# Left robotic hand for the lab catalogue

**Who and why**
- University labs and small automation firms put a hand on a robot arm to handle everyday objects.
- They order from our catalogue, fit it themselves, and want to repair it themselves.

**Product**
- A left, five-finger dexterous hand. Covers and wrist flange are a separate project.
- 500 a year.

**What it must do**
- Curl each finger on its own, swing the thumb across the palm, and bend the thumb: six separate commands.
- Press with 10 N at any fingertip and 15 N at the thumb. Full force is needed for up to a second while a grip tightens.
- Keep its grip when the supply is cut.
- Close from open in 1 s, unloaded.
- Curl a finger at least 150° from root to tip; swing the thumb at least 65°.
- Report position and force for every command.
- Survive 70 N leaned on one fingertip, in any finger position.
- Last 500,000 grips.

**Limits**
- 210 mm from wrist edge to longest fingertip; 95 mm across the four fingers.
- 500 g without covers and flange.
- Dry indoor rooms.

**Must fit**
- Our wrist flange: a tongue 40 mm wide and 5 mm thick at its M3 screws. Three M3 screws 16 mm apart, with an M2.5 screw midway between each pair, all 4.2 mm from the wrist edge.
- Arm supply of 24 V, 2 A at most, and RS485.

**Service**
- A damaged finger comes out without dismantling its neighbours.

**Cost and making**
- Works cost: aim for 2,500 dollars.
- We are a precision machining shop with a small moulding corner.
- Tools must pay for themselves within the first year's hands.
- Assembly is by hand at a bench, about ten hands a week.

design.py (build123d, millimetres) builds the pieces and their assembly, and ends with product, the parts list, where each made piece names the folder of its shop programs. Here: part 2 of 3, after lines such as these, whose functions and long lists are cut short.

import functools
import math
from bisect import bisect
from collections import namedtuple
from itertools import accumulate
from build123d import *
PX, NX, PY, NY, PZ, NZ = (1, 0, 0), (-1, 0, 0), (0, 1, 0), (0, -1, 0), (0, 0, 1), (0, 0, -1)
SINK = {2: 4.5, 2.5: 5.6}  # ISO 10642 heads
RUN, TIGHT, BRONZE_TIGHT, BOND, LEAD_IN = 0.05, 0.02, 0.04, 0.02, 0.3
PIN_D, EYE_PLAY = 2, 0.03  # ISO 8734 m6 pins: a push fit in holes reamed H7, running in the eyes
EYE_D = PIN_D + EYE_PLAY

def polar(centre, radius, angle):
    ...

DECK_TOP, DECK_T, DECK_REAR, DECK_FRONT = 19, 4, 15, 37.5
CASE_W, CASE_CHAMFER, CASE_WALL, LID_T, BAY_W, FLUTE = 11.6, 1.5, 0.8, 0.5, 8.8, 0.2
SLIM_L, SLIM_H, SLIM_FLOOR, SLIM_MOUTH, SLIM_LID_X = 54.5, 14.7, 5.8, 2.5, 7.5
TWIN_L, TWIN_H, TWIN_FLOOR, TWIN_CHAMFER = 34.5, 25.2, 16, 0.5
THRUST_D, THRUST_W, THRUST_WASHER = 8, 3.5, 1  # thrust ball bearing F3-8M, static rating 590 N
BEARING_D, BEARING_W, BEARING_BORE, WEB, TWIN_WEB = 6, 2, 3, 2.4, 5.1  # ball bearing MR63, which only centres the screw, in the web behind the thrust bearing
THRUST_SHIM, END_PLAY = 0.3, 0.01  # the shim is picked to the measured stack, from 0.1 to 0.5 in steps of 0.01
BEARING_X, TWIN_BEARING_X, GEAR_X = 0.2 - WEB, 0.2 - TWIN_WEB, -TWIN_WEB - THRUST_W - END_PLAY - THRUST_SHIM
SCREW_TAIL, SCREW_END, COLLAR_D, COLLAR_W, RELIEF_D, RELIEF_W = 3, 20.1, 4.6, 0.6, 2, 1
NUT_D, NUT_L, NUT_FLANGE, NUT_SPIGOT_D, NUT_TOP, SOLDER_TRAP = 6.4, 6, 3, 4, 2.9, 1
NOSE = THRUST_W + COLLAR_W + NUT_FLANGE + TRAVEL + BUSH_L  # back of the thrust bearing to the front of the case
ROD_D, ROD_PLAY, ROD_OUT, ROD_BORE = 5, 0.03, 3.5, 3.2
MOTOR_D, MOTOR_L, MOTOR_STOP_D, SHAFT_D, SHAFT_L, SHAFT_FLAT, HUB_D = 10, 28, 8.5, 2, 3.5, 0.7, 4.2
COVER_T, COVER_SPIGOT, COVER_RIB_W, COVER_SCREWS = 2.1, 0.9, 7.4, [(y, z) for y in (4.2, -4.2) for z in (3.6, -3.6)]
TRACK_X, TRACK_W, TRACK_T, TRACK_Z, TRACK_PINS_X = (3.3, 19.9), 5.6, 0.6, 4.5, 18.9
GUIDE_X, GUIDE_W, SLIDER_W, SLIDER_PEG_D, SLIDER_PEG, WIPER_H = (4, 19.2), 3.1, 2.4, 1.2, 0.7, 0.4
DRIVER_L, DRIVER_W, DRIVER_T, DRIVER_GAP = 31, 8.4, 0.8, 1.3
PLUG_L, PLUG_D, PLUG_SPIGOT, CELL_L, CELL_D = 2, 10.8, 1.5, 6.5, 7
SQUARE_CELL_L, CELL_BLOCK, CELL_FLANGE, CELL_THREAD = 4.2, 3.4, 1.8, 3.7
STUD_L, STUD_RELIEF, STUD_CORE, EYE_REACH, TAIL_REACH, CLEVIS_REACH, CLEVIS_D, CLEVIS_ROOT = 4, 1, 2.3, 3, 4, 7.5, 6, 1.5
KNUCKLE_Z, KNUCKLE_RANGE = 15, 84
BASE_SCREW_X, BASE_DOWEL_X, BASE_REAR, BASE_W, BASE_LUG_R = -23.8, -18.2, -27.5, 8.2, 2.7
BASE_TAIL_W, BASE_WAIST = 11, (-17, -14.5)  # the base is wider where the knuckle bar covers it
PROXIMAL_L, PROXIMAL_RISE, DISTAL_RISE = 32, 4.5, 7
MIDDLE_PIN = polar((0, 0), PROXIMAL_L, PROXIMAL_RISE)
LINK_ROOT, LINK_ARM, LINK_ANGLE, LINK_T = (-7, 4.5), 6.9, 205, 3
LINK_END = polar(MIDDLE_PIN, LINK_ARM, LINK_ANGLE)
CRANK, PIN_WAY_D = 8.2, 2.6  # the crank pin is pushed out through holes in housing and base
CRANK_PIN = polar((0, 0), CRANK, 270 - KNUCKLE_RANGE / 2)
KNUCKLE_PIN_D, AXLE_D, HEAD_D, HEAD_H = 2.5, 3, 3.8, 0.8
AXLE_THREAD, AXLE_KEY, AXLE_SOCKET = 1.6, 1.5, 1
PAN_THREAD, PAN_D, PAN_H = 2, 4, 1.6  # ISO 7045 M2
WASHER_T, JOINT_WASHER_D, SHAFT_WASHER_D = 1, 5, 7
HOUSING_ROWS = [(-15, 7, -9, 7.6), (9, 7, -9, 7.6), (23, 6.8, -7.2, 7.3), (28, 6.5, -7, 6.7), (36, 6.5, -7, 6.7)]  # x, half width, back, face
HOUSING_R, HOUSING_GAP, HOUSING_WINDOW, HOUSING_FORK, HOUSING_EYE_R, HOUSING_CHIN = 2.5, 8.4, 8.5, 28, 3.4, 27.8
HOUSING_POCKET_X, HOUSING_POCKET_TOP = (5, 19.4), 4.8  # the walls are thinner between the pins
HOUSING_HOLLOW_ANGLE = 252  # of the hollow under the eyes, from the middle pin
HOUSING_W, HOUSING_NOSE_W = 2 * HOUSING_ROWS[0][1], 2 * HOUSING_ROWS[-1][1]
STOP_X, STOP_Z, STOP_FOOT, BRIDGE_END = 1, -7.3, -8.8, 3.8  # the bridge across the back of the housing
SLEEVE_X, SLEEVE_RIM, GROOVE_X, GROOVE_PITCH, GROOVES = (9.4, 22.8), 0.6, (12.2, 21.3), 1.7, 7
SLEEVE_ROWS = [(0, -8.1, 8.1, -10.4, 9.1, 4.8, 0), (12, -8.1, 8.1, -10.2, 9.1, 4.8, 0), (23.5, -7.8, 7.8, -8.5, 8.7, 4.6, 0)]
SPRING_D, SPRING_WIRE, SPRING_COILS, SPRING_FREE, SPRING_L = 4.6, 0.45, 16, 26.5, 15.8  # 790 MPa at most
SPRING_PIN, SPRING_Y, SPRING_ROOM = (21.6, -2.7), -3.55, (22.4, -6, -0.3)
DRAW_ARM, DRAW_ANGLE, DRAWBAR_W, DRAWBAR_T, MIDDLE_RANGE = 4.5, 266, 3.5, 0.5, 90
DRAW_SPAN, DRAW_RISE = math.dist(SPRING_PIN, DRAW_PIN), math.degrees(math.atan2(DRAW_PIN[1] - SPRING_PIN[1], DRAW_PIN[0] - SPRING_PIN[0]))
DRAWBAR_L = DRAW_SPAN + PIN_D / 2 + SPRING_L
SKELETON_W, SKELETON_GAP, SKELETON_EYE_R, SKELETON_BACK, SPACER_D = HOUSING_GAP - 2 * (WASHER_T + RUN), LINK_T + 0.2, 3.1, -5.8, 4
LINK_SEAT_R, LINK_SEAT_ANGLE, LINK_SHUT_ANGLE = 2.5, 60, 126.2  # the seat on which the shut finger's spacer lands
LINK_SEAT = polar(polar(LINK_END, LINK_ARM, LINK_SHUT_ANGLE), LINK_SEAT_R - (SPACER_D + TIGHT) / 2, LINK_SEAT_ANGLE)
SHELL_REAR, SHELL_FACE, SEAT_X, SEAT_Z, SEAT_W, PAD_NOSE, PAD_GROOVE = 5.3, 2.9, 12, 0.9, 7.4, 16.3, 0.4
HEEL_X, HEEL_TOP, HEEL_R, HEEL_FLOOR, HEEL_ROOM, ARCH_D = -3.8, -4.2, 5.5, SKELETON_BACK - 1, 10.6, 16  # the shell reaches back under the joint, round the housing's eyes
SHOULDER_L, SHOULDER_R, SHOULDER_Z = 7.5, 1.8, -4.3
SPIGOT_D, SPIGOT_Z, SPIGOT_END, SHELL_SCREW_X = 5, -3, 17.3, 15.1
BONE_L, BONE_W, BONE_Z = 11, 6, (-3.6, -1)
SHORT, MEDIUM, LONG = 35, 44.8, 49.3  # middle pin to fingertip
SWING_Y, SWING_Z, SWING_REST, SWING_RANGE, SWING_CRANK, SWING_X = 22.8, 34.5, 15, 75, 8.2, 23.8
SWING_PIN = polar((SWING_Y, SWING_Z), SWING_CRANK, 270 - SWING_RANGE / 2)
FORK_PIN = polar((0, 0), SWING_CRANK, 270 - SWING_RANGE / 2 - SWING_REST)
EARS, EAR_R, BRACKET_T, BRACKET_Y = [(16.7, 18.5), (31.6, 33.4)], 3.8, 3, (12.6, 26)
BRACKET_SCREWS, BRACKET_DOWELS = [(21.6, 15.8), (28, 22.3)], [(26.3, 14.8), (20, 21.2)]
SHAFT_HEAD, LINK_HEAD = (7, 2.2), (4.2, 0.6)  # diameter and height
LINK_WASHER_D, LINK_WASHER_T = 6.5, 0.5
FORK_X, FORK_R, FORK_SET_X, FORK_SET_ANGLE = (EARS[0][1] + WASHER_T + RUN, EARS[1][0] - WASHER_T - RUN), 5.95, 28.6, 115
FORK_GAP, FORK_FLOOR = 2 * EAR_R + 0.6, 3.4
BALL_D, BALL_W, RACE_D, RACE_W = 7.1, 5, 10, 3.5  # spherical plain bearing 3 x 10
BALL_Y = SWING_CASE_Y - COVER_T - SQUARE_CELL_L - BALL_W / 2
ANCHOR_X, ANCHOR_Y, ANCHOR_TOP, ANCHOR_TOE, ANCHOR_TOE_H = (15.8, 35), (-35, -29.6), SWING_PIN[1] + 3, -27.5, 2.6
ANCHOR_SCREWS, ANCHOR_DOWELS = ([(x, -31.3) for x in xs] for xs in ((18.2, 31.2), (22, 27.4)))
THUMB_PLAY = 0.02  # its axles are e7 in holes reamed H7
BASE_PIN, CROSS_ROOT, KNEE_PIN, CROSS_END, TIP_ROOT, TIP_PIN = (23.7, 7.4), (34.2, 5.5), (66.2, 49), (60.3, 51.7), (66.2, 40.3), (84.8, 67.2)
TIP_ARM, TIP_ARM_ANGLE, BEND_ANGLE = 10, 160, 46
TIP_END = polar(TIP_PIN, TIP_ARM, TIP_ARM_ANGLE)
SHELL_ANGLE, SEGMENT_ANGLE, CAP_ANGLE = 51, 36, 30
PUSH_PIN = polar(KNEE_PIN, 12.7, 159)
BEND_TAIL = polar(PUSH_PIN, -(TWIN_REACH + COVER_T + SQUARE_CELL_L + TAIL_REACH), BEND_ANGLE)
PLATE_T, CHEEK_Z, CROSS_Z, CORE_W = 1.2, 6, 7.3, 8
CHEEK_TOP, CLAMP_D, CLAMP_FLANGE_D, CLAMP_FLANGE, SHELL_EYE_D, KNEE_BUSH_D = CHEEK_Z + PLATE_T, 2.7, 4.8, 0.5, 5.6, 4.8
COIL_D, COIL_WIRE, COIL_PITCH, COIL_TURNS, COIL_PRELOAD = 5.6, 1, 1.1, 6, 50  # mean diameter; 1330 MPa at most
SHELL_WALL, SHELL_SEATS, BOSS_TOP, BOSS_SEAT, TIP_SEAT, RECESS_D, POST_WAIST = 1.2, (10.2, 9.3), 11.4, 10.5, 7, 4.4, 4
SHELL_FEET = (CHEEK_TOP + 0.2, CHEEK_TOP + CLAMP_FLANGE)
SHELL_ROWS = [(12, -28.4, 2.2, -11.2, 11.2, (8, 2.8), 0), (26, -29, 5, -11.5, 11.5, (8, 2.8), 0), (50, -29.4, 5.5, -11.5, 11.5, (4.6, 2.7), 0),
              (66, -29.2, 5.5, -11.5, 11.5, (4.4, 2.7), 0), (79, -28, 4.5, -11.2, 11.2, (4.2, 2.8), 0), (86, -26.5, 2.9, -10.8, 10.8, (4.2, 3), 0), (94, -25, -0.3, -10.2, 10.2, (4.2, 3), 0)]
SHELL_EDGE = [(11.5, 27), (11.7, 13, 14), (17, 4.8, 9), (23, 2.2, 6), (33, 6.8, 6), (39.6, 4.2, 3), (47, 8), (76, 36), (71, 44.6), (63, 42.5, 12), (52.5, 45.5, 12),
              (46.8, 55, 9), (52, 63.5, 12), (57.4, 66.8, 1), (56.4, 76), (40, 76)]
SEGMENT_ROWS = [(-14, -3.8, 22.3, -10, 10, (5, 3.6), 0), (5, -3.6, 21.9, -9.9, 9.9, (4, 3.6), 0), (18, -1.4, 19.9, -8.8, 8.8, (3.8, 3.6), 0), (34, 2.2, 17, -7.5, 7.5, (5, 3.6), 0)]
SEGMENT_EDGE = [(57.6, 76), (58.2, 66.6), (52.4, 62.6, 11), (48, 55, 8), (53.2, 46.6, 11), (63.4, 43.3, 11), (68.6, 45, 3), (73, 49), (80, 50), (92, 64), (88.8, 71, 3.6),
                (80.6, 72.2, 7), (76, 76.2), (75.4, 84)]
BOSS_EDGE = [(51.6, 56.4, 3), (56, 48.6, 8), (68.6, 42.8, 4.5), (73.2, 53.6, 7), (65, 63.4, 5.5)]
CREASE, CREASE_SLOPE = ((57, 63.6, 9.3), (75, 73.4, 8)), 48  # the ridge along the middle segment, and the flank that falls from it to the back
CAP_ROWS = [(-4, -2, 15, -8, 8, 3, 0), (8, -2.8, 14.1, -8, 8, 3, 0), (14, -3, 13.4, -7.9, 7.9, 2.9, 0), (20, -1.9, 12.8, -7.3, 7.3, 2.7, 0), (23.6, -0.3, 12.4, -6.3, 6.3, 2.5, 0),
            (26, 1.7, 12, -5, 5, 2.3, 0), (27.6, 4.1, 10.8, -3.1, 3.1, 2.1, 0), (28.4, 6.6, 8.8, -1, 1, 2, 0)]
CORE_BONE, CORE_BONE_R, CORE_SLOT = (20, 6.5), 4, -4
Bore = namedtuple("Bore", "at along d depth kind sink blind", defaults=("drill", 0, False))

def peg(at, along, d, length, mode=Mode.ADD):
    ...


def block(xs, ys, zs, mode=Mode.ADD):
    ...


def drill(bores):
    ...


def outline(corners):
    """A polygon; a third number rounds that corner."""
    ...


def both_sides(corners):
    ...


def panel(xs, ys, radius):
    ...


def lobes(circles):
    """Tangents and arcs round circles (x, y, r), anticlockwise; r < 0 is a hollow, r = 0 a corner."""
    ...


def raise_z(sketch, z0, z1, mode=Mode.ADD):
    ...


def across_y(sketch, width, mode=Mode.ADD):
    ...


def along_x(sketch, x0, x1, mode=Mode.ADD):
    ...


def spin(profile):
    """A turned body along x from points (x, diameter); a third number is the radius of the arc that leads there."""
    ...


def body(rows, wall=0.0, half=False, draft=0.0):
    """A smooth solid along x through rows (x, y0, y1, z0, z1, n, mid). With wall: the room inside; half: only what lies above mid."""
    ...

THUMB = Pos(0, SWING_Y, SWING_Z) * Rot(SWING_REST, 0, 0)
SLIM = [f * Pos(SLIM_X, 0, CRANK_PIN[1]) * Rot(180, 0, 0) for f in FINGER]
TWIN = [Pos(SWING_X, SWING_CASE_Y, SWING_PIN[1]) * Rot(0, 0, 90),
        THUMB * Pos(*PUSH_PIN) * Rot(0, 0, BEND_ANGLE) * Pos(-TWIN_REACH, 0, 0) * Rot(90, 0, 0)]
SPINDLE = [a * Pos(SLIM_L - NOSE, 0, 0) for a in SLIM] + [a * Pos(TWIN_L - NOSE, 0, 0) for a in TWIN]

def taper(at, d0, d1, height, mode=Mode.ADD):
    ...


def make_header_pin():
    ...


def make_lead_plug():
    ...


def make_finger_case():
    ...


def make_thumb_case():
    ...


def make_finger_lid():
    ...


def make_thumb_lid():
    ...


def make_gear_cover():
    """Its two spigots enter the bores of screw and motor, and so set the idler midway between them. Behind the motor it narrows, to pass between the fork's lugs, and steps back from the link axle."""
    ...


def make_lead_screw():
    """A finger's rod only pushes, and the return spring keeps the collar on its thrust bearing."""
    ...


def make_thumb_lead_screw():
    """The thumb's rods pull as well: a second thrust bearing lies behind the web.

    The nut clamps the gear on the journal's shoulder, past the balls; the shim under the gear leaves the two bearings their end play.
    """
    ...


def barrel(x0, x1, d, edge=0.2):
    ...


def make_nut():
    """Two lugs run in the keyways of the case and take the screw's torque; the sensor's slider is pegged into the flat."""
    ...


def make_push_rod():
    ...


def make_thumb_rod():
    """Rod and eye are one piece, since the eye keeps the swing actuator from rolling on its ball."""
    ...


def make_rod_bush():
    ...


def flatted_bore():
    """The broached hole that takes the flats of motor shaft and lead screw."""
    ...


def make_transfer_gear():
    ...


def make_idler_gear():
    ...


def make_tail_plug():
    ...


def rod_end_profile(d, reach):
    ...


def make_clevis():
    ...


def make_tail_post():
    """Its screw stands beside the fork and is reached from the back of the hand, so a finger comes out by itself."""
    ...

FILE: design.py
DRIVER_EDGE = [(0, -DRIVER_W / 2, 0.5), (DRIVER_L - 2.6, -DRIVER_W / 2, 0.5), (DRIVER_L - 2.6, -2, 0.5), (DRIVER_L, -2, 0.5), (DRIVER_L, DRIVER_W / 2, 1.6), (0, DRIVER_W / 2, 0.5)]
DRIVER_PINS = [(TRACK_PINS_X - NOSE + DRIVER_GAP + DRIVER_L, y) for y in (-1.1, 0, 1.1)]
LEAD_PADS = [(5.6, y) for y in (-1.5, -0.5, 0.5, 1.5)]
CELL_PADS, CELL_NETS = [(1.4, y) for y in (-3.5, -2.8, -2.1, -1.4)], ["GND", "CELL_P", "CELL_N", "+3V3"]
MOTOR_PADS = {"J2": [(1.4, 2.5), (1.4, 3.4)], "J4": [(25.4, -2.5), (25.4, -3.4)]}  # behind the board in a finger's actuator, before it in the thumb's


def make_driver_board():
    with BuildPart() as board:
        raise_z(outline(DRIVER_EDGE), 0, DRIVER_T)
        drill(Bore((*p, 0), PZ, 0.55, DRIVER_T) for p in DRIVER_PINS)
    return board.part


OUTPUT_PROFILE = [(-4, 7), (-3, 7), (-3, HUB_D), (0, HUB_D)]  # the last planet carrier and its journal


def make_gear_motor():
    d = MOTOR_D - 2 * BOND
    with BuildPart() as motor:
        spin([(-MOTOR_L, d - 0.6), (0.3 - MOTOR_L, d), (-8.2, d), (-8, d - 0.4), (-7.8, d), (-0.3, d), (0, d - 0.6)])
        peg((0, 0, 0), NX, HUB_D + 0.06, 4.05, Mode.SUBTRACT)
        peg((-2.95, 0, 0), NX, 7.1, 1.1, Mode.SUBTRACT)
    return motor.part


def make_gear_motor_hub():
    """In a finger's actuator the screw's tail slides straight into the carrier."""
    with BuildPart() as hub:
        spin(OUTPUT_PROFILE)
        along_x(flatted_bore(), -SCREW_TAIL, 0, Mode.SUBTRACT)
    return hub.part


def make_gear_motor_shaft():
    with BuildPart() as shaft:
        spin([*OUTPUT_PROFILE, (0, SHAFT_D - BOND), (SHAFT_L - 0.2, SHAFT_D - BOND), (SHAFT_L, SHAFT_D - 0.3)])
        block((0.1, SHAFT_L), (-2, 2), (SHAFT_FLAT - BOND / 2, 2), Mode.SUBTRACT)
    return shaft.part


def ring(bore, outside, width):
    with BuildPart() as part:
        peg((0, 0, 0), PZ, outside, width)
        peg((0, 0, 0), PZ, bore, width, Mode.SUBTRACT)
    return part.part


def make_thrust_bearing():
    """The housing washer with the ring of balls."""
    with BuildPart() as bearing:
        peg((0, 0, 0), PZ, THRUST_D - BOND, THRUST_WASHER)
        peg((0, 0, 0), PZ, THRUST_D - 0.6, THRUST_W - THRUST_WASHER)
        peg((0, 0, 0), PZ, BEARING_BORE + 0.2, THRUST_W, Mode.SUBTRACT)
    return bearing.part


def sensor_track(floor):
    """In the thumb's actuators the track lies under the motor, and a polyimide tail leads round the motor's end to its pins."""
    top, end = TRACK_Z + TRACK_T, TRACK_X[1]
    with BuildPart() as track:
        raise_z(panel(TRACK_X, (-TRACK_W / 2, TRACK_W / 2), 1.6), TRACK_Z, top)
        if floor == TWIN_FLOOR:
            block((end - 0.15, end), (-1.1, 1.1), (top, floor))
            block((TRACK_PINS_X - 1, end - 0.15), (-1.6, 1.6), (floor - TRACK_T, top := floor))
        for _, y in DRIVER_PINS:
            peg((TRACK_PINS_X, y, top), PZ, 0.4, floor - top + DRIVER_T + 0.4)
    return track.part


def make_sensor_slider():
    """A peg and a heel place it on the nut. Its spring wiper stands 0.7 high when free."""
    middle, half, top = NUT_FLANGE / 2, SLIDER_W / 2, TRACK_Z - WIPER_H
    with BuildPart() as slider:
        raise_z(panel((middle - half, middle + half), (-half, half), 0.55), NUT_TOP, top)
        peg((middle, 0, NUT_TOP), NZ, SLIDER_PEG_D - RUN, SLIDER_PEG - 0.1)
        across_y(outline([(middle, NUT_TOP), (0, NUT_TOP), (0, NUT_TOP - 0.4), (-0.4, NUT_TOP - 0.4), (-0.4, NUT_TOP + 0.5), (middle, NUT_TOP + 0.5)]), SLIDER_W / 2)
        across_y(outline([(middle - 1, top), (middle - 0.7, top), (middle + 0.3, TRACK_Z), (middle, TRACK_Z)]), 1.6)
    return slider.part


def load_cell(square, eye):
    """Square ones are held by the cover's screws through their flange, round ones by a stud. The sensing end is an eye, or tapped M3."""
    length = SQUARE_CELL_L if square else CELL_L
    with BuildPart() as cell:
        if square:
            along_x(panel((-CASE_W / 2, CASE_W / 2), (-CASE_W / 2, CASE_W / 2), 1), -CELL_BLOCK, 0)
            peg((-length, 0, 0), PX, 4.6, length)
            for y, z in COVER_SCREWS:
                along_x(panel(*((v - math.copysign(1.7, v), 3 * v) for v in (y, z)), 1.6), -CELL_BLOCK, -CELL_FLANGE, Mode.SUBTRACT)
                peg((0, y, z), NX, 1.7, CELL_FLANGE, Mode.SUBTRACT)
        else:
            spin(barrel(-CELL_L, 0, CELL_D))
            peg((0, 0, 0), PX, 3, PLUG_L + PLUG_SPIGOT)
            for side in (1, -1):  # spanner flats
                block((-2.5, 0), (side * 3, side * CELL_D), (-CELL_D, CELL_D), Mode.SUBTRACT)
        if eye:
            spin([(-length - x, d) for x, d in rod_end_profile(ROD_D, TAIL_REACH)[:-4:-1]])
            peg((-length - TAIL_REACH, -ROD_D / 2, 0), PY, EYE_D, ROD_D, Mode.SUBTRACT)
        else:
            peg((-length, 0, 0), PX, 3, CELL_THREAD, Mode.SUBTRACT)
    return cell.part


# ---------------------------------------------------------------- fingers


def cross_bore(at, width, d, kind="ream"):
    return Bore((at[0], width / 2, at[1]), NY, d, width, kind, (d + LEAD_IN) * (kind == "ream"))


BASE_TOP, BASE_UNDER = DECK_TOP - KNUCKLE_Z, 0.3
BASE_BORES = [cross_bore((0, 0), BASE_W, KNUCKLE_PIN_D + EYE_PLAY), cross_bore(LINK_ROOT, BASE_W, PIN_D), cross_bore(CRANK_PIN, BASE_W, PIN_WAY_D, "drill"),
              Bore((BASE_SCREW_X, 0, BASE_TOP), NZ, 2.5, BASE_TOP - BASE_UNDER, "tap"), Bore((BASE_DOWEL_X, 0, BASE_TOP), NZ, PIN_D, BASE_TOP - BASE_UNDER, "ream")]


def make_finger_base():
    """Two legs straddle the clevis. The open finger's bridge rests on them, so that a push on its pad passes the actuator by."""
    plan = [(BASE_REAR, BASE_TAIL_W / 2), (BASE_WAIST[0], BASE_TAIL_W / 2), (BASE_WAIST[1], BASE_W / 2, 3.1), (6, BASE_W / 2)]
    legs = [(*CRANK_PIN, CRANK_PIN[1] - STOP_FOOT), (STOP_X, STOP_FOOT, 0), (STOP_X + 1.6, -4.2, -1.6)]
    side = [(BASE_REAR, BASE_TOP, 0), (BASE_REAR, BASE_UNDER, 0), (BASE_WAIST[0], BASE_UNDER - 4, -4), *legs, (0, 0, BASE_LUG_R), (*LINK_ROOT, BASE_LUG_R), (-11.3, BASE_TOP + 1.6, -1.6)]
    with BuildPart() as base:
        across_y(lobes(side), BASE_TAIL_W)
        raise_z(outline(both_sides(plan)), -10, 10, Mode.INTERSECT)
        raise_z(panel((-12.6, 6), (-LINK_T / 2 - 0.1, LINK_T / 2 + 0.1), 1.55), -5, 10, Mode.SUBTRACT)
        block((BASE_WAIST[1], 6), (-CLEVIS_D / 2 - 0.1, CLEVIS_D / 2 + 0.1), (STOP_FOOT, -BASE_LUG_R), Mode.SUBTRACT)
        drill(BASE_BORES)
    return base.part


@functools.cache
def housing_skin():
    with BuildPart() as skin:
        loft([Plane.YZ.offset(x) * panel((-half, half), (back, face), HOUSING_R) for x, half, back, face in HOUSING_ROWS], ruled=True)
    return skin.part


HOUSING_BORES = [cross_bore((0, 0), HOUSING_W, KNUCKLE_PIN_D), cross_bore(MIDDLE_PIN, HOUSING_NOSE_W, AXLE_D), cross_bore(CRANK_PIN, HOUSING_W, PIN_WAY_D, "flat"),
                 cross_bore(SPRING_PIN, 13.7, PIN_D)]


def make_proximal_housing():
    """Under its eyes the nose is cut back for the heel of the distal shell, and the drawbar's pin goes in through that hollow."""
    nose = [(HOUSING_CHIN, -9.1, 0), (*polar(MIDDLE_PIN, HOUSING_EYE_R + 2.15, HOUSING_HOLLOW_ANGLE), -2.1), (*MIDDLE_PIN, HOUSING_EYE_R), (24.5, 7.7, 0)]
    side = [(-4.5, 4.7, 3), (-10.8, 0, 3), (-6.5, -5.1, 4), *nose]
    room = [(-16, -10), (STOP_X, -10), (STOP_X, STOP_Z), (BRIDGE_END, STOP_Z), (BRIDGE_END, -10), (40, -10), (40, 5.8), (-16, 5.8)]
    gap = (-HOUSING_GAP / 2, HOUSING_GAP / 2)
    with BuildPart() as housing:
        add(housing_skin())
        across_y(lobes(side), 20, Mode.INTERSECT)
        across_y(outline(room), HOUSING_GAP, Mode.SUBTRACT)
        raise_z(panel((-20, 15.5), gap, 3.1), 0, 6.8, Mode.SUBTRACT)
        raise_z(panel((-20, HOUSING_WINDOW), gap, 1.6), 0, 10, Mode.SUBTRACT)
        raise_z(panel((HOUSING_FORK, 45), gap, 1.6), 0, 10, Mode.SUBTRACT)
        raise_z(panel((BRIDGE_END, SPRING_ROOM[0]), (SPRING_ROOM[1], 0), 1.55), -10, SPRING_ROOM[2], Mode.SUBTRACT)
        raise_z(panel(HOUSING_POCKET_X, (SPRING_ROOM[1], -SPRING_ROOM[1]), 2.1), -10, HOUSING_POCKET_TOP, Mode.SUBTRACT)
        raise_z(panel((STOP_X - 2.1, STOP_X), (gap[0] - 1.05, gap[1] + 1.05), 1.02), -10, STOP_Z + 0.2, Mode.SUBTRACT)  # the cutter runs out here, so that the stop face is flat
        drill(HOUSING_BORES)
    return housing.part


@functools.cache
def sleeve_blank():
    side = [(SLEEVE_X[0], 12), (SLEEVE_X[0], -3, 7), (STOP_X + 0.2, -8.5), (STOP_X + 0.2, -12), (SLEEVE_X[1], -12), (SLEEVE_X[1], 12)]
    _, _, half, _, top, power, _ = SLEEVE_ROWS[-1]
    with BuildPart() as seam:  # the ribbed field is set off by a line across the face
        block((GROOVE_X[0] - 1, GROOVE_X[0] - 0.5), (-7.2, 7.2), (5, 12))
        add(Pos(0, 0, -0.3) * body(SLEEVE_ROWS), mode=Mode.SUBTRACT)
    with BuildPart() as blank:
        add(body(SLEEVE_ROWS))
        across_y(outline(side), 20, Mode.INTERSECT)
        fillet(blank.faces().sort_by(Axis.X)[-1].edges(), SLEEVE_RIM)
        add(seam.part, mode=Mode.SUBTRACT)
        for k in range(GROOVES):
            y = (k - GROOVES // 2) * GROOVE_PITCH
            raise_z(panel(GROOVE_X, (y - 0.35, y + 0.35), 0.3), top * (1 - (abs(y) / half) ** power) ** (1 / power) - 0.25, 12, Mode.SUBTRACT)
    return blank.part


def make_ribbed_sleeve():
    with BuildPart() as sleeve:
        add(sleeve_blank())
        add(housing_skin(), mode=Mode.SUBTRACT)
    return sleeve.part


def plate_bores(thickness, *holes):
    return [Bore((*at, thickness), NZ, d, thickness, "ream", d + LEAD_IN) for at, d in holes]


def plate(circles, thickness, bores):
    with BuildPart() as part:
        raise_z(lobes(circles), 0, thickness)
        drill(bores)
    return part.part


DRIVE_LINK_BORES = plate_bores(LINK_T, ((0, 0), KNUCKLE_PIN_D + EYE_PLAY), (CRANK_PIN, EYE_D)) + [Bore((-1.3, -4.6, LINK_T), NZ, 3, LINK_T)]  # lightening hole
COUPLING_LINK_BORES = plate_bores(LINK_T, (LINK_ROOT, EYE_D), (LINK_END, EYE_D))


def make_drive_link():
    """Its heel bears on the housing's bridge, and the spring keeps that against it: a knock folds the finger without loading the screw."""
    return plate([(0, 0, 2.2), (*CRANK_PIN, 2.2), (STOP_X, STOP_FOOT, 0), (STOP_X, STOP_Z + 0.4, 0)], LINK_T, DRIVE_LINK_BORES)


def make_coupling_link():
    """Its seat is the stop of the shut finger: the joint's spacer lands on it before the washer reaches the drawbar."""
    return plate([(*LINK_ROOT, 2.6), (0, 0, -2.5), (19.5, -5, -5), (*LINK_END, 2.2), (*LINK_SEAT, -LINK_SEAT_R), (19.1, 3.3, 1), (8, -15.2, 20), (-2.9, 5.6, -1)], LINK_T, COUPLING_LINK_BORES)


def make_drawbar():
    """Its eye hangs on the distal skeleton and its slot rides on the abutment pin; its head draws the spring against that pin."""
    hub = polar((0, 0), DRAW_ARM, 158)  # where the joint's washer lies when the finger is shut
    head = both_sides([(-DRAWBAR_L, DRAWBAR_W / 2, 0), (-DRAWBAR_L, SPRING_D / 2, 0), (-DRAWBAR_L - 0.3, SPRING_D / 2, 0), (-DRAWBAR_L - 1, DRAWBAR_W / 2, 0)])  # bevelled to clear the sleeve
    with BuildPart() as bar:
        with BuildSketch():
            add(lobes([(0, 0, 1.6), (*hub, -JOINT_WASHER_D / 2 - 0.15), (-7, DRAWBAR_W / 2, 0), *head, (hub[0], -DRAWBAR_W / 2, 0)]))
            Circle(PIN_D / 2 + RUN, mode=Mode.SUBTRACT)
            with Locations((-DRAW_SPAN - 3.2, 0)):
                SlotCenterToCenter(7, PIN_D + 0.2, mode=Mode.SUBTRACT)
        extrude(amount=DRAWBAR_T)
    return bar.part


def make_return_spring():
    return ring(SPRING_D - 2 * SPRING_WIRE, SPRING_D, SPRING_L)


SKELETON_PIN, SKELETON_DRAW_PIN = polar((0, 0), LINK_ARM, LINK_ANGLE - DISTAL_RISE), polar((0, 0), DRAW_ARM, DRAW_ANGLE - DISTAL_RISE)

SKELETON_BORES = [cross_bore((0, 0), SKELETON_W, SPACER_D), *(cross_bore(at, SKELETON_W, PIN_D) for at in (SKELETON_PIN, SKELETON_DRAW_PIN)),
                  Bore((SHELL_SCREW_X, 0, SPIGOT_Z + SPIGOT_D / 2), NZ, 2, SPIGOT_D, "tap")]


def make_distal_skeleton():
    root = [(SHELL_REAR, SKELETON_BACK, 0), (SHELL_REAR, 1.8, 0)]
    with BuildPart() as skeleton:
        across_y(lobes([(0, 0, SKELETON_EYE_R), (*SKELETON_PIN, 2.2), (*SKELETON_DRAW_PIN, 1.9), *root]), SKELETON_W)
        raise_z(panel((-14, 3.8), (-SKELETON_GAP / 2, SKELETON_GAP / 2), 1.55), -10, 10, Mode.SUBTRACT)
        peg((SHELL_REAR, 0, SPIGOT_Z), PX, SPIGOT_D - 0.1, SPIGOT_END - SHELL_REAR)
        chamfer(skeleton.faces().sort_by(Axis.X)[-1].edges(), LEAD_IN)
        drill(SKELETON_BORES)
    return skeleton.part


def shoulder(length):
    """Where the shell ends."""
    return max(length - PAD_NOSE, SEAT_X + SHOULDER_L)


def pad_seat(length):
    """The room that the pad takes of a fingertip: a tongue on the face, which spreads round the shell's shoulders to the whole section."""
    end, half = shoulder(length), SEAT_W / 2
    plan = [(SEAT_X, half - 0.4 * (length == SHORT), 1.6), (end - 4.4, half + 0.5 * (length == SHORT), 7), (end - 0.3, half + 1.6, 2.2), (end + 0.6, 7.5), (length + 2, 7.5)]
    side = [(0, SEAT_Z), (end, SEAT_Z, SHOULDER_R), (end, SHOULDER_Z, 4), (end - 2.5, -10), (length + 2, -10), (length + 2, 10), (0, 10)]
    with BuildPart() as seat:
        across_y(outline(side), 20)
        raise_z(outline(both_sides(plan)), -10, 10, Mode.INTERSECT)
    return seat.part


def bone(length):
    root, tip = shoulder(length) - 1, length - PAD_NOSE + BONE_L
    with BuildPart() as part:
        raise_z(outline(both_sides([(root, BONE_W / 2), (tip, BONE_W / 2, 2.5)])), *BONE_Z)
    return part.part


SHELL_BORES = [Bore((SHELL_REAR, 0, SPIGOT_Z), PX, SPIGOT_D, SPIGOT_END - SHELL_REAR + 0.3, "flat", SPIGOT_D + 0.6), Bore((SHELL_SCREW_X, 0, SEAT_Z), NZ, 2.2, 2.2, "flat", SINK[2])]


def shell_bores(length):
    """The longer shells are bored on past the spigot, to save weight."""
    start = SPIGOT_END + 0.3
    return SHELL_BORES + [Bore((start, 0, SPIGOT_Z + 0.2), PX, 4.5, shoulder(length) - 2 - start, "flat")] * (length > SHORT)


def distal_shell(length):
    rows = [(HEEL_X - 0.5, 6.6, -8, 2.4, 4.2, -2.6), (SHELL_REAR, 6.7, -8, 2.6, 4, -2.2), (SHELL_REAR + 2.7, 6.6, -7.7, 3.3, 3.8, -1.8), (SEAT_X, 6.4, -7.2, 3.2, 3.6, -1.4),
            (shoulder(length) + 1, 6.1, -6.6 if length == SHORT else -5.8, 2.8, 3.2, -1)]
    throat = [(HEEL_X - 1, -10), (HEEL_X, -10), (HEEL_X, HEEL_TOP, 1.5), (SHELL_REAR, HEEL_TOP, HEEL_R), (SHELL_REAR, 5), (HEEL_X - 1, 5)]
    with BuildPart() as shell:
        add(body([(x, -half, half, *rest) for x, half, *rest in rows]))
        add(pad_seat(length), mode=Mode.SUBTRACT)
        block((0, length), (-8, 8), (SHELL_FACE, 5), Mode.SUBTRACT)  # the flat face, with a crease on each side
        across_y(outline(throat), 20, Mode.SUBTRACT)
        along_x(panel((-HEEL_ROOM / 2, HEEL_ROOM / 2), (HEEL_FLOOR, 6), 2.05), HEEL_X, SHELL_REAR, Mode.SUBTRACT)  # room for skeleton and drawbar
        taper((SHELL_REAR - ARCH_D / 2 - 0.2, 0, SEAT_Z), ARCH_D, ARCH_D + 6, 3, Mode.SUBTRACT)  # the arched bevel behind the face
        add(bone(length))
        drill(shell_bores(length))
    return shell.part


def pad_contours(length):
    """The three grooves of a pad, from the outer to the inner, with x from the fingertip."""
    if length == SHORT:
        return [lobes([(-6.5, 0, 4.3), (-12, -7.5, 12), (-19.5, 1.2, 1.5), (-19.5, -1.2, 1.5), (-12, 7.5, 12)]), lobes([(-7, 0, 2.9), (-14, 0, 2.4)]), panel((-13, -6), (-1.3, 1.3), 1.2)]
    neck = (length - MEDIUM) * 0.7
    return [outline(both_sides([(-27.5 - neck, 2.8, 1), (-22, 2.8, 6), (-15, 4.9, 8), (-2.2, 4.3, 4)])),
            outline(both_sides([(-22 - neck, 1.7, 0.8), (-20.5, 1.7, 2), (-14.5, 3.6, 6), (-3.8, 2.8, 2.7)])), panel((-17.3, -5.3), (-1.2, 1.2), 1.1)]


def pad_blank(length):
    rows = [(-40, 6.2, -6, 3.2, 3.2), (-27, 6.1, -6, 3.2, 3.2), (-17, 6.3, -5.8, 3.8, 2.9), (-9, 6.4, -5.4, 4.1, 2.7), (-5, 5.9, -4.8, 3.8, 2.5), (-2.2, 4.5, -3.5, 2.9, 2.3), (-0.6, 2.5, -1.9, 1.6, 2.1), (0, 0.7, -0.5, 0.5, 2)]
    skin = body([(length + x, -half, half, back, face, n, 0) for x, half, back, face, n in rows])
    edges = [[Pos(length, 0) * offset(contour, side * PAD_GROOVE / 2) for side in (1, -1)] for contour in pad_contours(length)]
    with BuildPart() as tread:
        for outer, inner in edges:
            raise_z(outer, SEAT_Z, 6)
            raise_z(inner, SEAT_Z, 6, Mode.SUBTRACT)
        if length == LONG:  # a line across the tongue
            raise_z(panel((SEAT_X + 4.6, SEAT_X + 4.6 + PAD_GROOVE), (-2.8, 2.8), 0.15), SEAT_Z, 6)
        add(Pos(0, 0, -0.3) * skin, mode=Mode.SUBTRACT)
    with BuildPart() as blank:
        add(skin)
        add(pad_seat(length), mode=Mode.INTERSECT)
        add(tread.part, mode=Mode.SUBTRACT)
    return blank.part


def fingertip_pad(length):
    with BuildPart() as pad:
        add(pad_blank(length))
        add(bone(length), mode=Mode.SUBTRACT)
    return pad.part


def make_short_shell():
    return distal_shell(SHORT)


def make_medium_shell():
    return distal_shell(MEDIUM)


def make_long_shell():
    return distal_shell(LONG)


def make_short_pad():
    return fingertip_pad(SHORT)


def make_medium_pad():
    return fingertip_pad(MEDIUM)


def make_long_pad():
    return fingertip_pad(LONG)


SPACER_PROFILE = barrel(-SKELETON_W / 2, SKELETON_W / 2, SPACER_D + TIGHT, 0.15)
SPACER_BORES = [Bore((SKELETON_W / 2, 0, 0), NX, AXLE_D, SKELETON_W, "ream", AXLE_D + LEAD_IN)]


def make_joint_spacer():
    """Pressed through both ears of the skeleton, it is their bearing on the axle."""
    with BuildPart() as spacer:
        spin(SPACER_PROFILE)
        drill(SPACER_BORES)
    return spacer.part


# Axles lie along x about their middle: (half length, diameter and height of a head at one end, half length of the waist that spaces two plates)
AXLES = {"finger axle": (HOUSING_NOSE_W / 2, (PAN_D, 1.4), 0), "swing shaft": ((EARS[1][1] + WASHER_T - EARS[0][0]) / 2 + RUN, SHAFT_HEAD, 0),
         "link axle": (CROSS_Z + PLATE_T + LINK_WASHER_T + RUN, LINK_HEAD, 0),
         "base axle": (SHELL_SEATS[0] - 0.1, None, 0), "knee axle": (BOSS_SEAT - RUN, None, 0), "tip axle": (TIP_SEAT - RUN, None, 0),  # short, so that their screws draw the halves shut
         "link post": (BOSS_SEAT, None, CROSS_Z - 0.1), "cheek post": (CHEEK_TOP - 0.1, None, CHEEK_Z)}
KEYED_AXLES = ("finger axle", "swing shaft")  # a hexagon key holds them while their screws are turned; the link axle is bonded


def axle_profile(name):
    half, head, waist = AXLES[name]
    d = AXLE_D - (EYE_PLAY if name == "finger axle" else THUMB_PLAY)
    start = [*barrel(-half - head[1], -half, head[0], LEAD_IN)[:2], (-half, head[0]), (-half, d)] if head else [(-half, d - 0.3), (LEAD_IN - half, d)]
    middle = [(-waist, d), (-waist, POST_WAIST - THUMB_PLAY), (waist, POST_WAIST - THUMB_PLAY), (waist, d)] if waist else []
    return [*start, *middle, (half - LEAD_IN, d), (half, d - 0.3)]


def axle_bores(name):
    half, head, _ = AXLES[name]
    ends = [Bore((side * half, 0, 0), (-side, 0, 0), PAN_THREAD if name == "finger axle" else AXLE_THREAD, 3.6, "tap", blind=True) for side in ((1,) if head else (1, -1))]
    return [*ends, Bore((-half - head[1], 0, 0), PX, AXLE_KEY, AXLE_SOCKET + 0.5, "flat")] if name in KEYED_AXLES else ends


def axle(name):
    profile = axle_profile(name)
    with BuildPart() as part:
        spin(profile)
        drill(axle_bores(name))
        if name in KEYED_AXLES:
            with BuildSketch(Plane.YZ.offset(profile[0][0])):
                RegularPolygon(AXLE_KEY / 2 + 0.01, 6, major_radius=False)
            extrude(amount=AXLE_SOCKET, mode=Mode.SUBTRACT)
    return part.part


def make_finger_axle():
    return axle("finger axle")


def make_swing_shaft():
    return axle("swing shaft")


def make_link_axle():
    return axle("link axle")


def make_base_axle():
    return axle("base axle")


def make_knee_axle():
    return axle("knee axle")


def make_tip_axle():
    return axle("tip axle")


def make_link_post():
    return axle("link post")


def make_cheek_post():
    return axle("cheek post")


# ---------------------------------------------------------------- thumb

BRACKET_BORES = [Bore((EARS[0][0], SWING_Y, SWING_Z), PX, AXLE_D, EARS[1][1] - EARS[0][0], "ream", AXLE_D + LEAD_IN),
                 Bore((EARS[0][0], *SWING_PIN), PX, 2.4, EARS[0][1] - EARS[0][0]),  # the swing pin goes in through this one
                 *(Bore((*p, DECK_TOP + BRACKET_T), NZ, 2.7, BRACKET_T, sink=SINK[2.5]) for p in BRACKET_SCREWS),
                 *(Bore((*p, DECK_TOP), PZ, EYE_D, BRACKET_T, "ream", EYE_D + LEAD_IN) for p in BRACKET_DOWELS)]


def make_swing_bracket():
    """Each ear spreads from its eye to the whole width of the foot; the hollow under the eye passes the fork's lower lug."""
    y0, y1 = BRACKET_Y
    side = [(y0, DECK_TOP, 0), (y1, DECK_TOP, 0), (y1, DECK_TOP + BRACKET_T, 0), (SWING_Y + 4.5, 30.2, -2.1), (SWING_Y, SWING_Z, EAR_R), (y0, DECK_TOP + 2 * BRACKET_T, 0)]
    with BuildPart() as bracket:
        along_x(lobes(side), EARS[0][0], EARS[1][1])
        block((EARS[0][1], EARS[1][0]), (0, 40), (DECK_TOP + BRACKET_T, 50), Mode.SUBTRACT)
        drill(BRACKET_BORES)
    return bracket.part


ANCHOR_BORES = [Bore((SWING_X, ANCHOR_Y[1], SWING_PIN[1]), NY, 8, ANCHOR_Y[1] - ANCHOR_Y[0]), Bore((SWING_X, ANCHOR_Y[1], SWING_PIN[1]), NY, RACE_D + RUN, ANCHOR_Y[1] - BALL_Y + RACE_W / 2, "flat"),
                *(Bore((*p, DECK_TOP), PZ, 2.5, 4.7, "tap", blind=True) for p in ANCHOR_SCREWS),
                *(Bore((*p, DECK_TOP), PZ, EYE_D, 2.4, "ream", EYE_D + LEAD_IN, True) for p in ANCHOR_DOWELS)]


def make_tail_bracket():
    """Two dowels take the swing actuator's thrust. The toe puts the screws in the middle of the foot: 240 N pries 330 N on one, of its 1000 N of preload."""
    with BuildPart() as bracket:
        raise_z(panel(ANCHOR_X, (ANCHOR_Y[0], ANCHOR_TOE), 0.8), DECK_TOP, ANCHOR_TOP)
        raise_z(panel((0, SWING_X + CASE_W / 2 + 0.8), (ANCHOR_Y[1], 0), 1.6), DECK_TOP + ANCHOR_TOE_H, ANCHOR_TOP, Mode.SUBTRACT)  # room for the load cell
        raise_z(panel((SWING_X - 5.4, SWING_X + 5.4), (BALL_Y - RACE_W / 2, BALL_Y + RACE_W / 2), 0.8), ANCHOR_TOP - 1.5, ANCHOR_TOP, Mode.SUBTRACT)  # window round the race
        drill(ANCHOR_BORES)
    return bracket.part


def make_tail_ball():
    with BuildPart() as ball:
        Sphere(BALL_D / 2)
        Box(10, 10, BALL_W, mode=Mode.INTERSECT)
        Hole(1.5)
    return ball.part


def make_tail_race():
    with BuildPart() as race:
        Cylinder(RACE_D / 2, RACE_W)
        Sphere(BALL_D / 2 + 0.02, mode=Mode.SUBTRACT)
    return race.part


FORK_SET = polar((0, 0), 1, FORK_SET_ANGLE)
FORK_LUG_Z = CROSS_Z - 0.1
FORK_BORES = [Bore((FORK_X[1], 0, 0), NX, AXLE_D, FORK_X[1] - FORK_X[0], "ream"), Bore((FORK_X[1], *FORK_PIN), NX, PIN_D, FORK_X[1] - FORK_X[0], "ream"),
              Bore((*BASE_PIN, FORK_R), NZ, SPACER_D, 2 * FORK_R, "ream", SPACER_D + LEAD_IN), Bore((*CROSS_ROOT, FORK_LUG_Z), NZ, AXLE_D, 2 * FORK_LUG_Z, "ream"),
              Bore((FORK_SET_X, FORK_R * FORK_SET[0], FORK_R * FORK_SET[1]), (0, -FORK_SET[0], -FORK_SET[1]), 2, FORK_R - 1, "tap")]


def make_thumb_fork():
    plan = [(FORK_X[0], -12, 0), (FORK_X[1], -12, 0), (FORK_X[1] + 1.6, 1.2, -1.6), (*CROSS_ROOT, 2.8), (*BASE_PIN, 3.4), (FORK_X[0], 6, 0)]
    with BuildPart() as fork:
        along_x(lobes([(12, FORK_R, 0), (0, 0, FORK_R), (*FORK_PIN, 2.6), (-1.5, -FORK_R - 2.1, -2.1), (12, -FORK_R, 0)]), FORK_X[0], 40)
        raise_z(lobes(plan), -10, 10, Mode.INTERSECT)
        peg((*CROSS_ROOT, -FORK_LUG_Z), PZ, 5.2, 2 * FORK_LUG_Z)
        block((FORK_X[1], 40), (-12, 12), (-FORK_GAP / 2, FORK_GAP / 2), Mode.SUBTRACT)  # clears the bracket's ear
        block((0, 40), (FORK_FLOOR, 12), (-FORK_GAP / 2, FORK_GAP / 2), Mode.SUBTRACT)  # room for the spring
        block((SWING_X - ROD_D / 2 - 0.1, SWING_X + ROD_D / 2 + 0.1), (-12, -2.6), (-10, 10), Mode.SUBTRACT)
        drill(FORK_BORES)
    return fork.part


FORK_BUSH_PROFILE = barrel(-FORK_R, FORK_R, SPACER_D + TIGHT, 0.15)
KNEE_BUSH_ENDS = barrel(-CHEEK_TOP, CHEEK_TOP, SPACER_D - BOND, 0.15)
KNEE_BUSH_PROFILE = [*KNEE_BUSH_ENDS[:2], (-CHEEK_Z, SPACER_D - BOND), (-CHEEK_Z, KNEE_BUSH_D), (CHEEK_Z, KNEE_BUSH_D), (CHEEK_Z, SPACER_D - BOND), *KNEE_BUSH_ENDS[2:]]
CLAMP_L = SHELL_SEATS[1] - CHEEK_TOP
CLAMP_PROFILE = [(0, CLAMP_FLANGE_D), (CLAMP_FLANGE, CLAMP_FLANGE_D), (CLAMP_FLANGE, CLAMP_D), (CLAMP_L - 0.1, CLAMP_D), (CLAMP_L, CLAMP_D - 0.2)]
CLAMP_BORES = [Bore((CLAMP_L, 0, 0), NX, AXLE_THREAD + 0.1, CLAMP_L)]


def axle_way(profile):
    return [Bore((profile[-1][0], 0, 0), NX, AXLE_D, profile[-1][0] - profile[0][0], "ream", AXLE_D + LEAD_IN)]


def turned_bush(profile, bores):
    with BuildPart() as bush:
        spin(profile)
        drill(bores)
    return bush.part


def make_fork_bush():
    """Pressed through both ears of the fork: the base axle's bearing, and the spring's arbor."""
    return turned_bush(FORK_BUSH_PROFILE, axle_way(FORK_BUSH_PROFILE))


def make_knee_bush():
    """It ties the cheeks together, and is their bearing on the knee axle."""
    return turned_bush(KNEE_BUSH_PROFILE, axle_way(KNEE_BUSH_PROFILE))


def make_clamp_bush():
    """It passes the screw's clamp through the shell's eye to the cheek, so that no plastic bears it."""
    return turned_bush(CLAMP_PROFILE, CLAMP_BORES)


# The coil leans on its arbor. One leg's tip stands on the floor of the fork, and the other leg lies against the bend actuator's tail pin
COIL_AT, COIL_LEGS = polar(BASE_PIN, (COIL_D - COIL_WIRE - SPACER_D - TIGHT) / 2, 55), (6.6, 11)
COIL_IN = 270 - math.degrees(math.asin((COIL_AT[1] - FORK_FLOOR) / math.hypot(COIL_LEGS[0], (COIL_D + COIL_WIRE) / 2)) - math.atan2((COIL_D + COIL_WIRE) / 2, COIL_LEGS[0]))
COIL_OUT = 90 + math.degrees(math.atan2(BEND_TAIL[1] - COIL_AT[1], BEND_TAIL[0] - COIL_AT[0]) - math.asin((COIL_D + COIL_WIRE + PIN_D) / 2 / math.dist(BEND_TAIL, COIL_AT)))
COIL_SWEEP = 360 * COIL_TURNS + COIL_IN - COIL_OUT
COIL_H = COIL_PITCH * COIL_SWEEP / 360
COIL_TIPS = [(*polar(polar((0, 0), COIL_D / 2, angle), leg, angle - side * 90), side * COIL_H / 2) for angle, leg, side in zip((COIL_IN, COIL_OUT), COIL_LEGS, (-1, 1))]


def make_thumb_spring():
    turn = Helix(COIL_PITCH, COIL_H / COIL_TURNS, COIL_D / 2, lefthand=True)
    turns = [Pos(0, 0, COIL_H * (k / COIL_TURNS - 0.5)) * Rot(0, 0, COIL_IN - COIL_SWEEP * k / COIL_TURNS) * turn for k in range(COIL_TURNS)]
    path = Wire([Line(COIL_TIPS[0], turns[0] @ 0), *turns, Line(turns[-1] @ 1, COIL_TIPS[1])])
    with BuildPart() as spring:
        with BuildSketch(Plane(path @ 0, z_dir=path % 0)):
            Circle(COIL_WIRE / 2)
        sweep(path=path)
    return spring.part


CHEEK_BORES = plate_bores(PLATE_T, (BASE_PIN, AXLE_D), (KNEE_PIN, SPACER_D), (TIP_ROOT, AXLE_D), (BEND_TAIL, PIN_D))
CROSS_LINK_BORES = plate_bores(PLATE_T, (CROSS_ROOT, AXLE_D), (CROSS_END, AXLE_D))
TIP_LINK_BORES = plate_bores(LINK_T, (TIP_ROOT, POST_WAIST), (TIP_END, EYE_D))


def make_thumb_cheek():
    return plate([(*BASE_PIN, 3.4), (32, 10.6, -3.8), (*TIP_ROOT, 2.8), (*KNEE_PIN, 3.3), (58, 47.5, -4), (*BEND_TAIL, 2.8)], PLATE_T, CHEEK_BORES)


def make_cross_link():
    rise = math.degrees(math.atan2(CROSS_END[1] - CROSS_ROOT[1], CROSS_END[0] - CROSS_ROOT[0]))
    eyes = [[(*polar(at, 8, toward + 37), -3), (*at, 2.8), (*polar(at, 8, toward - 37), -3)] for at, toward in ((CROSS_ROOT, rise), (CROSS_END, rise + 180))]
    return plate(eyes[0] + eyes[1], PLATE_T, CROSS_LINK_BORES)


def make_tip_link():
    return plate([(*TIP_ROOT, 3), (*KNEE_PIN, 5.7), (*TIP_END, 2.2), (*KNEE_PIN, -KNEE_BUSH_D / 2 - 0.3)], LINK_T, TIP_LINK_BORES)


def shell_edge(under):
    """The lower half is cut back further, to pass the bracket's ear."""
    return outline([*SHELL_EDGE[:4], (31, 9, 4), (46, 11), *SHELL_EDGE[7:]] if under else SHELL_EDGE)


def shell_skin(wall=0.0):
    return Rot(0, 0, SHELL_ANGLE) * body(SHELL_ROWS, wall, half=True, draft=3)


def shell_outside():
    """The skin falls away at the post, so an eye stands out of it there, with a whole wall and a whole seat."""
    with BuildPart() as outside:
        add(shell_skin())
        taper((*TIP_ROOT, 0), SHELL_EYE_D + 0.4, SHELL_EYE_D, SHELL_SEATS[1])
    return outside.part


def shell_bosses():
    with BuildPart() as bosses:
        for at, foot in zip((BASE_PIN, TIP_ROOT), SHELL_FEET):
            taper((*at, foot), 5.8, 6.8, 6)
    return bosses.part


def shell_windows():
    """Openings at the seam: for cheeks and tip link, and for the lead."""
    with BuildPart() as windows:
        raise_z(outline([(56, 31), (66, 31), (76, 44), (60, 50)]), -1, CHEEK_TOP + CLAMP_FLANGE)
        raise_z(outline([(34, 2), (44, 2), (46, 10.5), (40, 12)]), -1, 2.5)
    return windows.part


def shell_recesses():
    with BuildPart() as recesses:
        for at, foot, seat, d in zip((BASE_PIN, TIP_ROOT), SHELL_FEET, SHELL_SEATS, (AXLE_D, CLAMP_D)):
            taper((*at, seat), RECESS_D - 0.2, RECESS_D, 4)
            taper((*at, foot), d + 0.1, d + 0.2, seat - foot)
    return recesses.part


def thumb_shell(under):
    with BuildPart() as room:
        add(shell_skin(SHELL_WALL))
        add(shell_bosses(), mode=Mode.SUBTRACT)
    with BuildPart() as shell:
        add(shell_outside())
        raise_z(shell_edge(under), -1, 15, Mode.INTERSECT)
        for hollow in (room.part, shell_windows(), shell_recesses()):
            add(hollow, mode=Mode.SUBTRACT)
        if under:
            mirror(about=Plane.XY, mode=Mode.REPLACE)
    return shell.part


def make_upper_thumb_shell():
    return thumb_shell(False)


def make_lower_thumb_shell():
    return thumb_shell(True)


HOOD_R, HOOD_Z, PUSH_BOSS_Z, SEGMENT_HOLLOW = 20.6, 5.4, ROD_D / 2 + 0.1, 6.6


def segment_bores(side):
    seats = [(KNEE_PIN, BOSS_SEAT), (CROSS_END, BOSS_SEAT), (TIP_PIN, TIP_SEAT)]
    return [*(Bore((*at, side * (seat + 1.2)), (0, 0, -side), RECESS_D, 1.2, "flat") for at, seat in seats),
            *(Bore((*at, side * seat), (0, 0, -side), AXLE_D, 3.3, "ream") for at, seat in seats),
            Bore((*PUSH_PIN, side * PUSH_BOSS_Z), (0, 0, side), PIN_D, 3.5, "ream", PIN_D + LEAD_IN, True)]


def thumb_segment(side):
    hood = [(*polar(KNEE_PIN, HOOD_R, 104), 0), (*polar(KNEE_PIN, HOOD_R - 18, 134), 18), (*polar(KNEE_PIN, HOOD_R, 163), 0), (56, 54, 0)]
    room = [(42, 52), (50, 40), (76, 40), (81.2, 56.6), (79.4, 58.4, 1), (84.4, 64, 1), (92, 60), (92, 74), (76, 77), (60, 68.4, 5), (50.8, 61.8, 12), (47.6, 54)]
    with BuildPart() as pocket:
        raise_z(outline(room), 0, CORE_W / 2 + 0.1)
        raise_z(outline([(62, 50), (70, 48), (80, 62, 3.1), (76.5, 72, 3.1), (56.5, 61, 3.1)]), 0, SEGMENT_HOLLOW)
        peg((*PUSH_PIN, PUSH_BOSS_Z), PZ, ROD_D, HOOD_Z, Mode.SUBTRACT)
        raise_z(lobes([(*KNEE_PIN, 3.6), (56, 46, 0), (56, 38, 0), (83, 38, 0)]), 0, CROSS_Z)
        raise_z(lobes([(*CROSS_END, 3.2), (49, 41, 0), (68, 40, 0)]), 0, CROSS_Z + PLATE_T + 0.1)
    with BuildPart() as boss:
        raise_z(outline(BOSS_EDGE), 3, BOSS_TOP)
        chamfer(boss.faces().sort_by(Axis.Z)[-1].edges(), 1.7)
    with BuildPart() as segment:
        add(Pos(*KNEE_PIN) * Rot(0, 0, SEGMENT_ANGLE) * body(SEGMENT_ROWS, half=True))
        raise_z(outline(SEGMENT_EDGE), -1, 15, Mode.INTERSECT)
        ridge = Vector(CREASE[1]) - Vector(CREASE[0])
        with Locations(Plane(CREASE[0], x_dir=ridge, z_dir=ridge.cross(Vector(PZ).cross(ridge))).location * Rot(-CREASE_SLOPE, 0, 0)):
            Box(80, 30, 10, align=(Align.CENTER, Align.CENTER, Align.MIN), mode=Mode.SUBTRACT)
        add(boss.part)
        raise_z(lobes(hood), 0, HOOD_Z)  # covers the rod when the thumb bends
        add(pocket.part, mode=Mode.SUBTRACT)
        drill(segment_bores(1))
        if side < 0:
            mirror(about=Plane.XY, mode=Mode.REPLACE)
    return segment.part


def make_upper_thumb_segment():
    return thumb_segment(1)


def make_lower_thumb_segment():
    return thumb_segment(-1)


TIP = THUMB * Pos(*TIP_PIN) * Rot(0, 0, CAP_ANGLE)
CORE_PIN = polar((0, 0), TIP_ARM, TIP_ARM_ANGLE - CAP_ANGLE)
CORE_BORES = [Bore((0, 0, CORE_W / 2), NZ, AXLE_D, CORE_W, "ream"), Bore((*CORE_PIN, CORE_W / 2), NZ, PIN_D, CORE_W, "ream"),
              *(Bore((x, CORE_BONE[1], CORE_W / 2), NZ, 4.8, CORE_W) for x in range(CORE_BONE[0], 4, -6))]  # lightening holes


def make_thumb_tip_core():
    low, high = CORE_BONE[1] - CORE_BONE_R, CORE_BONE[1] + CORE_BONE_R
    with BuildPart() as core:
        raise_z(lobes([(0, 0, 2.8), (4.5, low - 1.6, -1.6), (*CORE_BONE, CORE_BONE_R), (1, high, 0), (*CORE_PIN, 2.3)]), -CORE_W / 2, CORE_W / 2)
        raise_z(Rot(0, 0, -CAP_ANGLE) * outline([(-15, -10), (CORE_SLOT, -10), (CORE_SLOT, 15), (-15, 15)]), -LINK_T / 2 - 0.1, LINK_T / 2 + 0.1, Mode.SUBTRACT)
        drill(CORE_BORES)
    return core.part


def cap_blank():
    with BuildPart() as blank:
        add(body(CAP_ROWS))
        raise_z(outline([(0.6, 18), (-2.2, 12.4, 1), (2, 8.4, 8), (5.2, 3.8, 5), (5.5, -0.8), (9, -5), (32, -5), (32, 18)]), -10, 10, Mode.INTERSECT)
    return blank.part


def cap_socket():
    with BuildPart() as socket:
        raise_z(lobes([(-20, CORE_BONE[1] - CORE_BONE_R, 0), (*CORE_BONE, CORE_BONE_R), (-20, CORE_BONE[1] + CORE_BONE_R, 0)]), -CORE_W / 2, CORE_W / 2)
    return socket.part


def make_thumb_cap():
    with BuildPart() as cap:
        add(cap_blank())
        add(cap_socket(), mode=Mode.SUBTRACT)
    return cap.part


# ---------------------------------------------------------------- standard parts


def screw(d, length, head, head_d, head_h, key):
    """Origin under the head, or at the top of a sunk or headless screw; head: "sunk", "cap", "dome" or "none"."""
    with BuildPart() as part:
        peg((0, 0, 0), NZ, d, length)
        chamfer(part.edges().sort_by(Axis.Z)[0], 0.1 * d)
        if head == "sunk":
            taper((0, 0, (d - head_d) / 2), d, head_d, (head_d - d) / 2)
        elif head != "none":
            peg((0, 0, 0), PZ, head_d, head_h)
            fillet(part.edges().sort_by(Axis.Z)[-1], head_h * (0.7 if head == "dome" else 0.1))
        with BuildSketch(Plane.XY.offset(head_h)):
            RegularPolygon(key / 2, 6, major_radius=False)
        extrude(amount=-0.35 * d, mode=Mode.SUBTRACT)
    return part.part


def pan_screw(length):
    """ISO 7045, with its cross recess."""
    with BuildPart() as part:
        peg((0, 0, 0), NZ, PAN_THREAD, length)
        chamfer(part.edges().sort_by(Axis.Z)[0], 0.2)
        peg((0, 0, 0), PZ, PAN_D, PAN_H)
        fillet(part.edges().sort_by(Axis.Z)[-1], PAN_H / 2)
        with BuildSketch(Plane.XY.offset(PAN_H)):
            for angle in (0, 90):
                Rectangle(2, 0.5, rotation=angle)
        extrude(amount=-1, mode=Mode.SUBTRACT)
    return part.part


def hexagon_nut(d, across, height):
    with BuildPart() as part:
        with BuildSketch():
            RegularPolygon(across / 2, 6, major_radius=False)
            Circle(d / 2, mode=Mode.SUBTRACT)
        extrude(amount=height)
    return part.part


def dowel(d, length):
    with BuildPart() as part:
        peg((0, 0, 0), PZ, d, length)
        chamfer(part.edges().filter_by(GeomType.CIRCLE), 0.1 * d)
    return part.part


def on(place, at, axis=PZ):
    """At a point of that frame, with z along the axis."""
    return place * Location(Plane(at, z_dir=axis))


def pin_across(place, at, length):
    return on(place, (at[0], -length / 2, at[1]), PY)


def upright(at):
    return THUMB * Pos(*at) * Rot(0, 90, 0)


HAND = Location()
CELL = [a * Pos(-PLUG_L, 0, 0) for a in SLIM] + [a * Pos(-COVER_T, 0, 0) for a in TWIN]
RADIAL = [on(s, (BEARING_X if k < 4 else TWIN_BEARING_X, 0, 0), PX) for k, s in enumerate(SPINDLE)]

THRUST = [on(s, (0, 0, 0), PX) for s in SPINDLE] + [on(s, (-TWIN_WEB, 0, 0), NX) for s in SPINDLE[4:]]
THUMB_SCREWS = [(KNEE_PIN, BOSS_SEAT), (CROSS_END, BOSS_SEAT), (TIP_PIN, TIP_SEAT), (BASE_PIN, SHELL_SEATS[0])]

if __name__ == "__main__":
    finger_case, thumb_case, finger_lid, thumb_lid, gear_cover = make_finger_case(), make_thumb_case(), make_finger_lid(), make_thumb_lid(), make_gear_cover()
    lead_screw, nut, push_rod, rod_bush, motor_hub, tail_plug = make_lead_screw(), make_nut(), make_push_rod(), make_rod_bush(), make_gear_motor_hub(), make_tail_plug()
    transfer_gear, idler_gear, thumb_rod, clevis, tail_post = make_transfer_gear(), make_idler_gear(), make_thumb_rod(), make_clevis(), make_tail_post()
    driver_board, gear_motor, motor_shaft, slider = make_driver_board(), make_gear_motor(), make_gear_motor_shaft(), make_sensor_slider()
    inner_ring, outer_ring, shim = ring(BEARING_BORE, 4.3, BEARING_W), ring(4.6, BEARING_D, BEARING_W), ring(AXLE_D + RUN, JOINT_WASHER_D, WASHER_T)
    thumb_screw, thrust_bearing, shaft_washer, gear_nut = make_thumb_lead_screw(), make_thrust_bearing(), ring(BEARING_BORE, THRUST_D - 0.2, THRUST_WASHER), hexagon_nut(2, 4, 1)
    finger_track, thumb_track, finger_cell, drawbar = sensor_track(SLIM_FLOOR), sensor_track(TWIN_FLOOR), load_cell(square=False, eye=True), make_drawbar()
    finger_base, housing, sleeve, drive_link, coupling_link = make_finger_base(), make_proximal_housing(), make_ribbed_sleeve(), make_drive_link(), make_coupling_link()
    spring, skeleton, long_shell, medium_pad, spacer = make_return_spring(), make_distal_skeleton(), make_long_shell(), make_medium_pad(), make_joint_spacer()
    finger_axle, cheek, cross_link, header_pin, lead_plug = make_finger_axle(), make_thumb_cheek(), make_cross_link(), make_header_pin(), make_lead_plug()
    clamp_bush, clamp_screw, thrust_shim = make_clamp_bush(), screw(AXLE_THREAD, 5, "dome", HEAD_D, HEAD_H, 1.3), ring(BEARING_BORE + 0.05, 6, THRUST_SHIM)
    swing_washer, link_washer, joint_screw = ring(AXLE_D + RUN, SHAFT_WASHER_D, WASHER_T), ring(3.2, LINK_WASHER_D, LINK_WASHER_T), pan_screw(3)
